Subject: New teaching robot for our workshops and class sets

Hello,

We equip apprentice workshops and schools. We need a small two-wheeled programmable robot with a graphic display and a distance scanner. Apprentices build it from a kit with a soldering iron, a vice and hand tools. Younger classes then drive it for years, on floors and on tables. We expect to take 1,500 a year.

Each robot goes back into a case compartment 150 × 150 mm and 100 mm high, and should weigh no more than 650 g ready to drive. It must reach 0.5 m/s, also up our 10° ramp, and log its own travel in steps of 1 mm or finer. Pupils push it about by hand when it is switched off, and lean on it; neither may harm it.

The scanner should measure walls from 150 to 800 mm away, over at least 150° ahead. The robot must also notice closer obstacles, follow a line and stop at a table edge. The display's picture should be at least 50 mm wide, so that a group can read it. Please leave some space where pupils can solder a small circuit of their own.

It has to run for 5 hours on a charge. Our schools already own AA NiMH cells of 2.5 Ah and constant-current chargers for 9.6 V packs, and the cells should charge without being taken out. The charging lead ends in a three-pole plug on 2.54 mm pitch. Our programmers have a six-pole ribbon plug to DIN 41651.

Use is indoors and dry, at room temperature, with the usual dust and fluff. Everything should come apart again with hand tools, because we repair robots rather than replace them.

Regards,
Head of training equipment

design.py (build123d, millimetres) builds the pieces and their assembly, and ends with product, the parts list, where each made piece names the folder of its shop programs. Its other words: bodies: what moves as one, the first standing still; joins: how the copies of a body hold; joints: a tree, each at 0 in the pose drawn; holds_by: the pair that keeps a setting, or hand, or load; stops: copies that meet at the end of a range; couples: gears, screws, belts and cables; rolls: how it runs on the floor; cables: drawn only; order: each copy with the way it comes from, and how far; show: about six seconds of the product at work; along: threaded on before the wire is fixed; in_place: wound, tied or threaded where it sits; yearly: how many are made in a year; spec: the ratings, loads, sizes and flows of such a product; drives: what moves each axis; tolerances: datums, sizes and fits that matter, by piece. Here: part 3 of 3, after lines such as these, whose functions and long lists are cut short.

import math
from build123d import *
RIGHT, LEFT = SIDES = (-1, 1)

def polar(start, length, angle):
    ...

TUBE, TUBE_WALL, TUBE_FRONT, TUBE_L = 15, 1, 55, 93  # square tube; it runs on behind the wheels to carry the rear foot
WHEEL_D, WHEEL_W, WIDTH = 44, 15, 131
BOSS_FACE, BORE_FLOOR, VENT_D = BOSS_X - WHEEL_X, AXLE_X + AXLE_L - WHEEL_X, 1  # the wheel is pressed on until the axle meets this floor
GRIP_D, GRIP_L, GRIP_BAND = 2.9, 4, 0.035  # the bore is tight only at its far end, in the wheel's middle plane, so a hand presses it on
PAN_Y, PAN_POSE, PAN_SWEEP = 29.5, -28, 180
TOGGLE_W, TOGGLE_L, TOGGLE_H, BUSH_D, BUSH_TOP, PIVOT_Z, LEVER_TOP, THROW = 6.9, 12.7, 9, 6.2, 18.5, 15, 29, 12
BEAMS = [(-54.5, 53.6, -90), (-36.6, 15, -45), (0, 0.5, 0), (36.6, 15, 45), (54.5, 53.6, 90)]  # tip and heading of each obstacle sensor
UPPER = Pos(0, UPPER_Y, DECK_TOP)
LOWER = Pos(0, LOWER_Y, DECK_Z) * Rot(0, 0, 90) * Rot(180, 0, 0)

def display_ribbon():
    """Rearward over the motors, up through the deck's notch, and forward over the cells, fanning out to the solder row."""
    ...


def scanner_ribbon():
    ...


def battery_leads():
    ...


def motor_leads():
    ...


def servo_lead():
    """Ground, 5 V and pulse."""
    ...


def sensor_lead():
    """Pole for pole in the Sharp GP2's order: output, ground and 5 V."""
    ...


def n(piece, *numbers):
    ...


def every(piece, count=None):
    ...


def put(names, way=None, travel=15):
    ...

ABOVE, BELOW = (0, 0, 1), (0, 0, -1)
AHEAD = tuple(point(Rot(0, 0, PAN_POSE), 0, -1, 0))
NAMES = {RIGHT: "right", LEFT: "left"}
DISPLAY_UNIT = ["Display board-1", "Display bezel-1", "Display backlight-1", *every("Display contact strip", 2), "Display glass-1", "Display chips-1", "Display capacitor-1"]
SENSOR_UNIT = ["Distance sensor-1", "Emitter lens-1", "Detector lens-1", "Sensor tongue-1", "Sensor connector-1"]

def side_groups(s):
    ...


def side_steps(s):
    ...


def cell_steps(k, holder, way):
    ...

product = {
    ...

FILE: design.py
    # 9.6 V, 2.2 A for moments: eight 1.2 V NiMH cells of 2.5 Ah. The holders' red and black leads go to J1 and J2, in series, then through a resettable fuse to the toggle switch.
    #   The switch is the only stop: forward is on, the middle cuts everything, and rearward joins the cells through a diode to J3, for a constant-current charger.
    # Motors, 0.75 A each when stalled: jumpers J9 and J10, H-bridges U3 and U4 with their shunts, sockets J7 and J8, side boards, red and black leads.
    #   The second controller reads the shunts and ramps the speed; the nose would lift from 0.043 N m a wheel. It caps the speed at 0.3 m/s while it watches for edges.
    # 5 V, 0.35 A, and 0.45 A while the emitters pulse: step-down converter U5. It feeds both controllers, LEDs, obstacle and floor sensors and the receiver on the main board;
    #   encoders, rear LEDs and speaker by J7 and J8; and the display by the 20-way ribbon.
    # 5 V, 0.25 A, and 0.75 A for moments: step-down converter U11, by the 10-way ribbon to the scanner board. Its controller pulses the servo (three-wire lead to J3)
    #   and reads the distance sensor (three-wire lead to the keyed J4).
    # At 90 % the converters lose 0.2 W each at most and draw 0.35 A together; on a level floor the motors add 0.15 A, which gives 5 hours.
    "cables": [*display_ribbon(), *scanner_ribbon(), *battery_leads(), *motor_leads(), *servo_lead(), *sensor_lead()],
    "order": [
        put(["Main board-1"]),
        *[step for k in range(1, 6) for step in ({"group": f"eye {k}", "steps": [put(n("Phototransistor", k)), put(n("Sleeve", k), (*polar((0, 0), 1, BEAMS[k - 1][2] - 90), 0))]}, put([f"@eye {k}"], BELOW))],
        put(every("Floor socket"), BELOW),
        put(every("Floor sensor", 4), BELOW),
        put(every("Headlight") + every("Emitter"), ABOVE),
        put(every("Status LED") + ["Receiver-1"], ABOVE),
        put(["Trimmer-1", "Trimmer rotor-1"], ABOVE),
        put(every("Side socket") + every("Jumper header") + every("Battery header") + ["Charge header-1", "Programming header-1", "Expansion header-1", "Display header-1"], ABOVE),
        put(["Toggle case-1", "Toggle bush-1", "Toggle lever-1"], ABOVE),
        put(every("Jumper", 2), ABOVE),
        {"group": "skid", "steps": [put(["Skid-1"]), put(["Glide pad-1"], BELOW)]},
        put(["@skid"], BELOW),
        put(["Skid screw-1"], ABOVE),
        *side_groups(RIGHT),
        *side_groups(LEFT),
        {"group": "drive", "steps": [
            put(["Centre tube-1"]),
            put(["Rear post-1"], ABOVE),
            put(["Post screw-5"], BELOW, 25),
            put(["Rear foot-1"], BELOW),
            put(["Foot screw-1"], ABOVE, 25),
            put(every("Cross screw", 2), (RIGHT, 0, 0), 30),
            *side_steps(RIGHT),
            *side_steps(LEFT)]},
        put(["@drive"], ABOVE, 40),
        put(every("Tube screw", 2), ABOVE, 25),
        put(every("Tube washer", 2), BELOW),
        put(every("Tube nut", 2), BELOW),
        put(every("Deck post", 2) + every("Scanner post", 2), ABOVE, 40),
        put(every("Post screw", 4), BELOW),
        put(["Expansion plug-1", "Display plug-1"], ABOVE, 30),  # each already on its ribbon; the display lies beside until the deck is on
        {"group": "horn", "steps": [put(["Servo horn-1"]), put(["Sensor bracket-1"], ABOVE), put(every("Bracket screw", 2), BELOW)]},
        {"group": "scanner", "steps": [
            put(["Scanner board-1"]),
            put(["Chip socket-1", "Expansion header-2", "Programming header-2", "Sensor header-1"], ABOVE),
            put(["Scanner controller-1", "Controller legs-1"], ABOVE),
            put(["Servo-1", "Servo output-1"], ABOVE, 25),
            put(every("Servo screw", 2), ABOVE),
            put(every("Servo nut", 2), BELOW, 20),
            put(["Servo header-1"], ABOVE),  # soldered only now, since its legs would be in the spanner's way
            put(["Servo plug-1", "Sensor plug-1", "Expansion plug-2"], ABOVE),
            put(["@horn"], ABOVE),
            put(["Horn screw-1"], ABOVE, 30),
            put(SENSOR_UNIT, AHEAD, 30),
            put(every("Sensor screw", 2), AHEAD, 20),
            put(every("Sensor nut", 2), [-v for v in AHEAD], 8)]},
        put(["@scanner"], ABOVE, 50),
        put(every("Scanner screw", 2), ABOVE, 40),
        {"group": "deck", "steps": [
            put(["Deck-1"]),
            put(n("Deck insert", 1, 2), ABOVE),
            put(n("Deck insert", 3, 4), BELOW),
            *cell_steps(1, UPPER, ABOVE),
            *cell_steps(2, LOWER, BELOW),
            {"put": ["Cable tie-1"], "in_place": "tied"},
            put(every("Display post", 4), ABOVE),
            put(every("Display screw", 4), BELOW, 20)]},
        {"put": ["@deck"], "path": [[0, 0, 2], [0, 3.5, 0], [0, 0, 50]]},
        put(every("Deck screw", 3), ABOVE, 30),
        put(DISPLAY_UNIT, ABOVE),  # its ribbon is laid into the deck's notch from behind
        put(n("Display screw", 5, 6, 7, 8), ABOVE),
        *[{"put": [plug], "path": [[0, 0, 17], [0, way, 0], [-30, 0, 0]]} for plug, way in (("Battery plug-1", -3), ("Battery plug-2", 4))],
        *[put([f"@{NAMES[s]} wheel"], (s, 0, 0), 20) for s in SIDES],  # pressed home, with the axle's inner end backed by a piece of metal
    ],
    "show": [
        {"move": {"power switch": THROW}, "seconds": 0.4},
        {"light": True, "seconds": 0.3},
        {"move": {"pan": -PAN_SWEEP / 2 - PAN_POSE}, "seconds": 0.7},
        {"move": {"pan": PAN_SWEEP / 2 - PAN_POSE}, "seconds": 1.4},
        {"move": {"roll": 140, "pan": -PAN_POSE}, "seconds": 1.8},
        {"move": {"roll": 0, "pan": 0}, "seconds": 1.6},
    ],
    "tolerances": {"Hub": {"features": [{"at": [-GRIP_D / 2, 0, BORE_FLOOR - GRIP_L / 2], "size": [-GRIP_BAND, GRIP_BAND]}]}},
    "spec": {"grams": 593, "size": [WIDTH, TUBE_FRONT + TUBE_L, None], "volts": 9.6, "run_hours": 5},
}
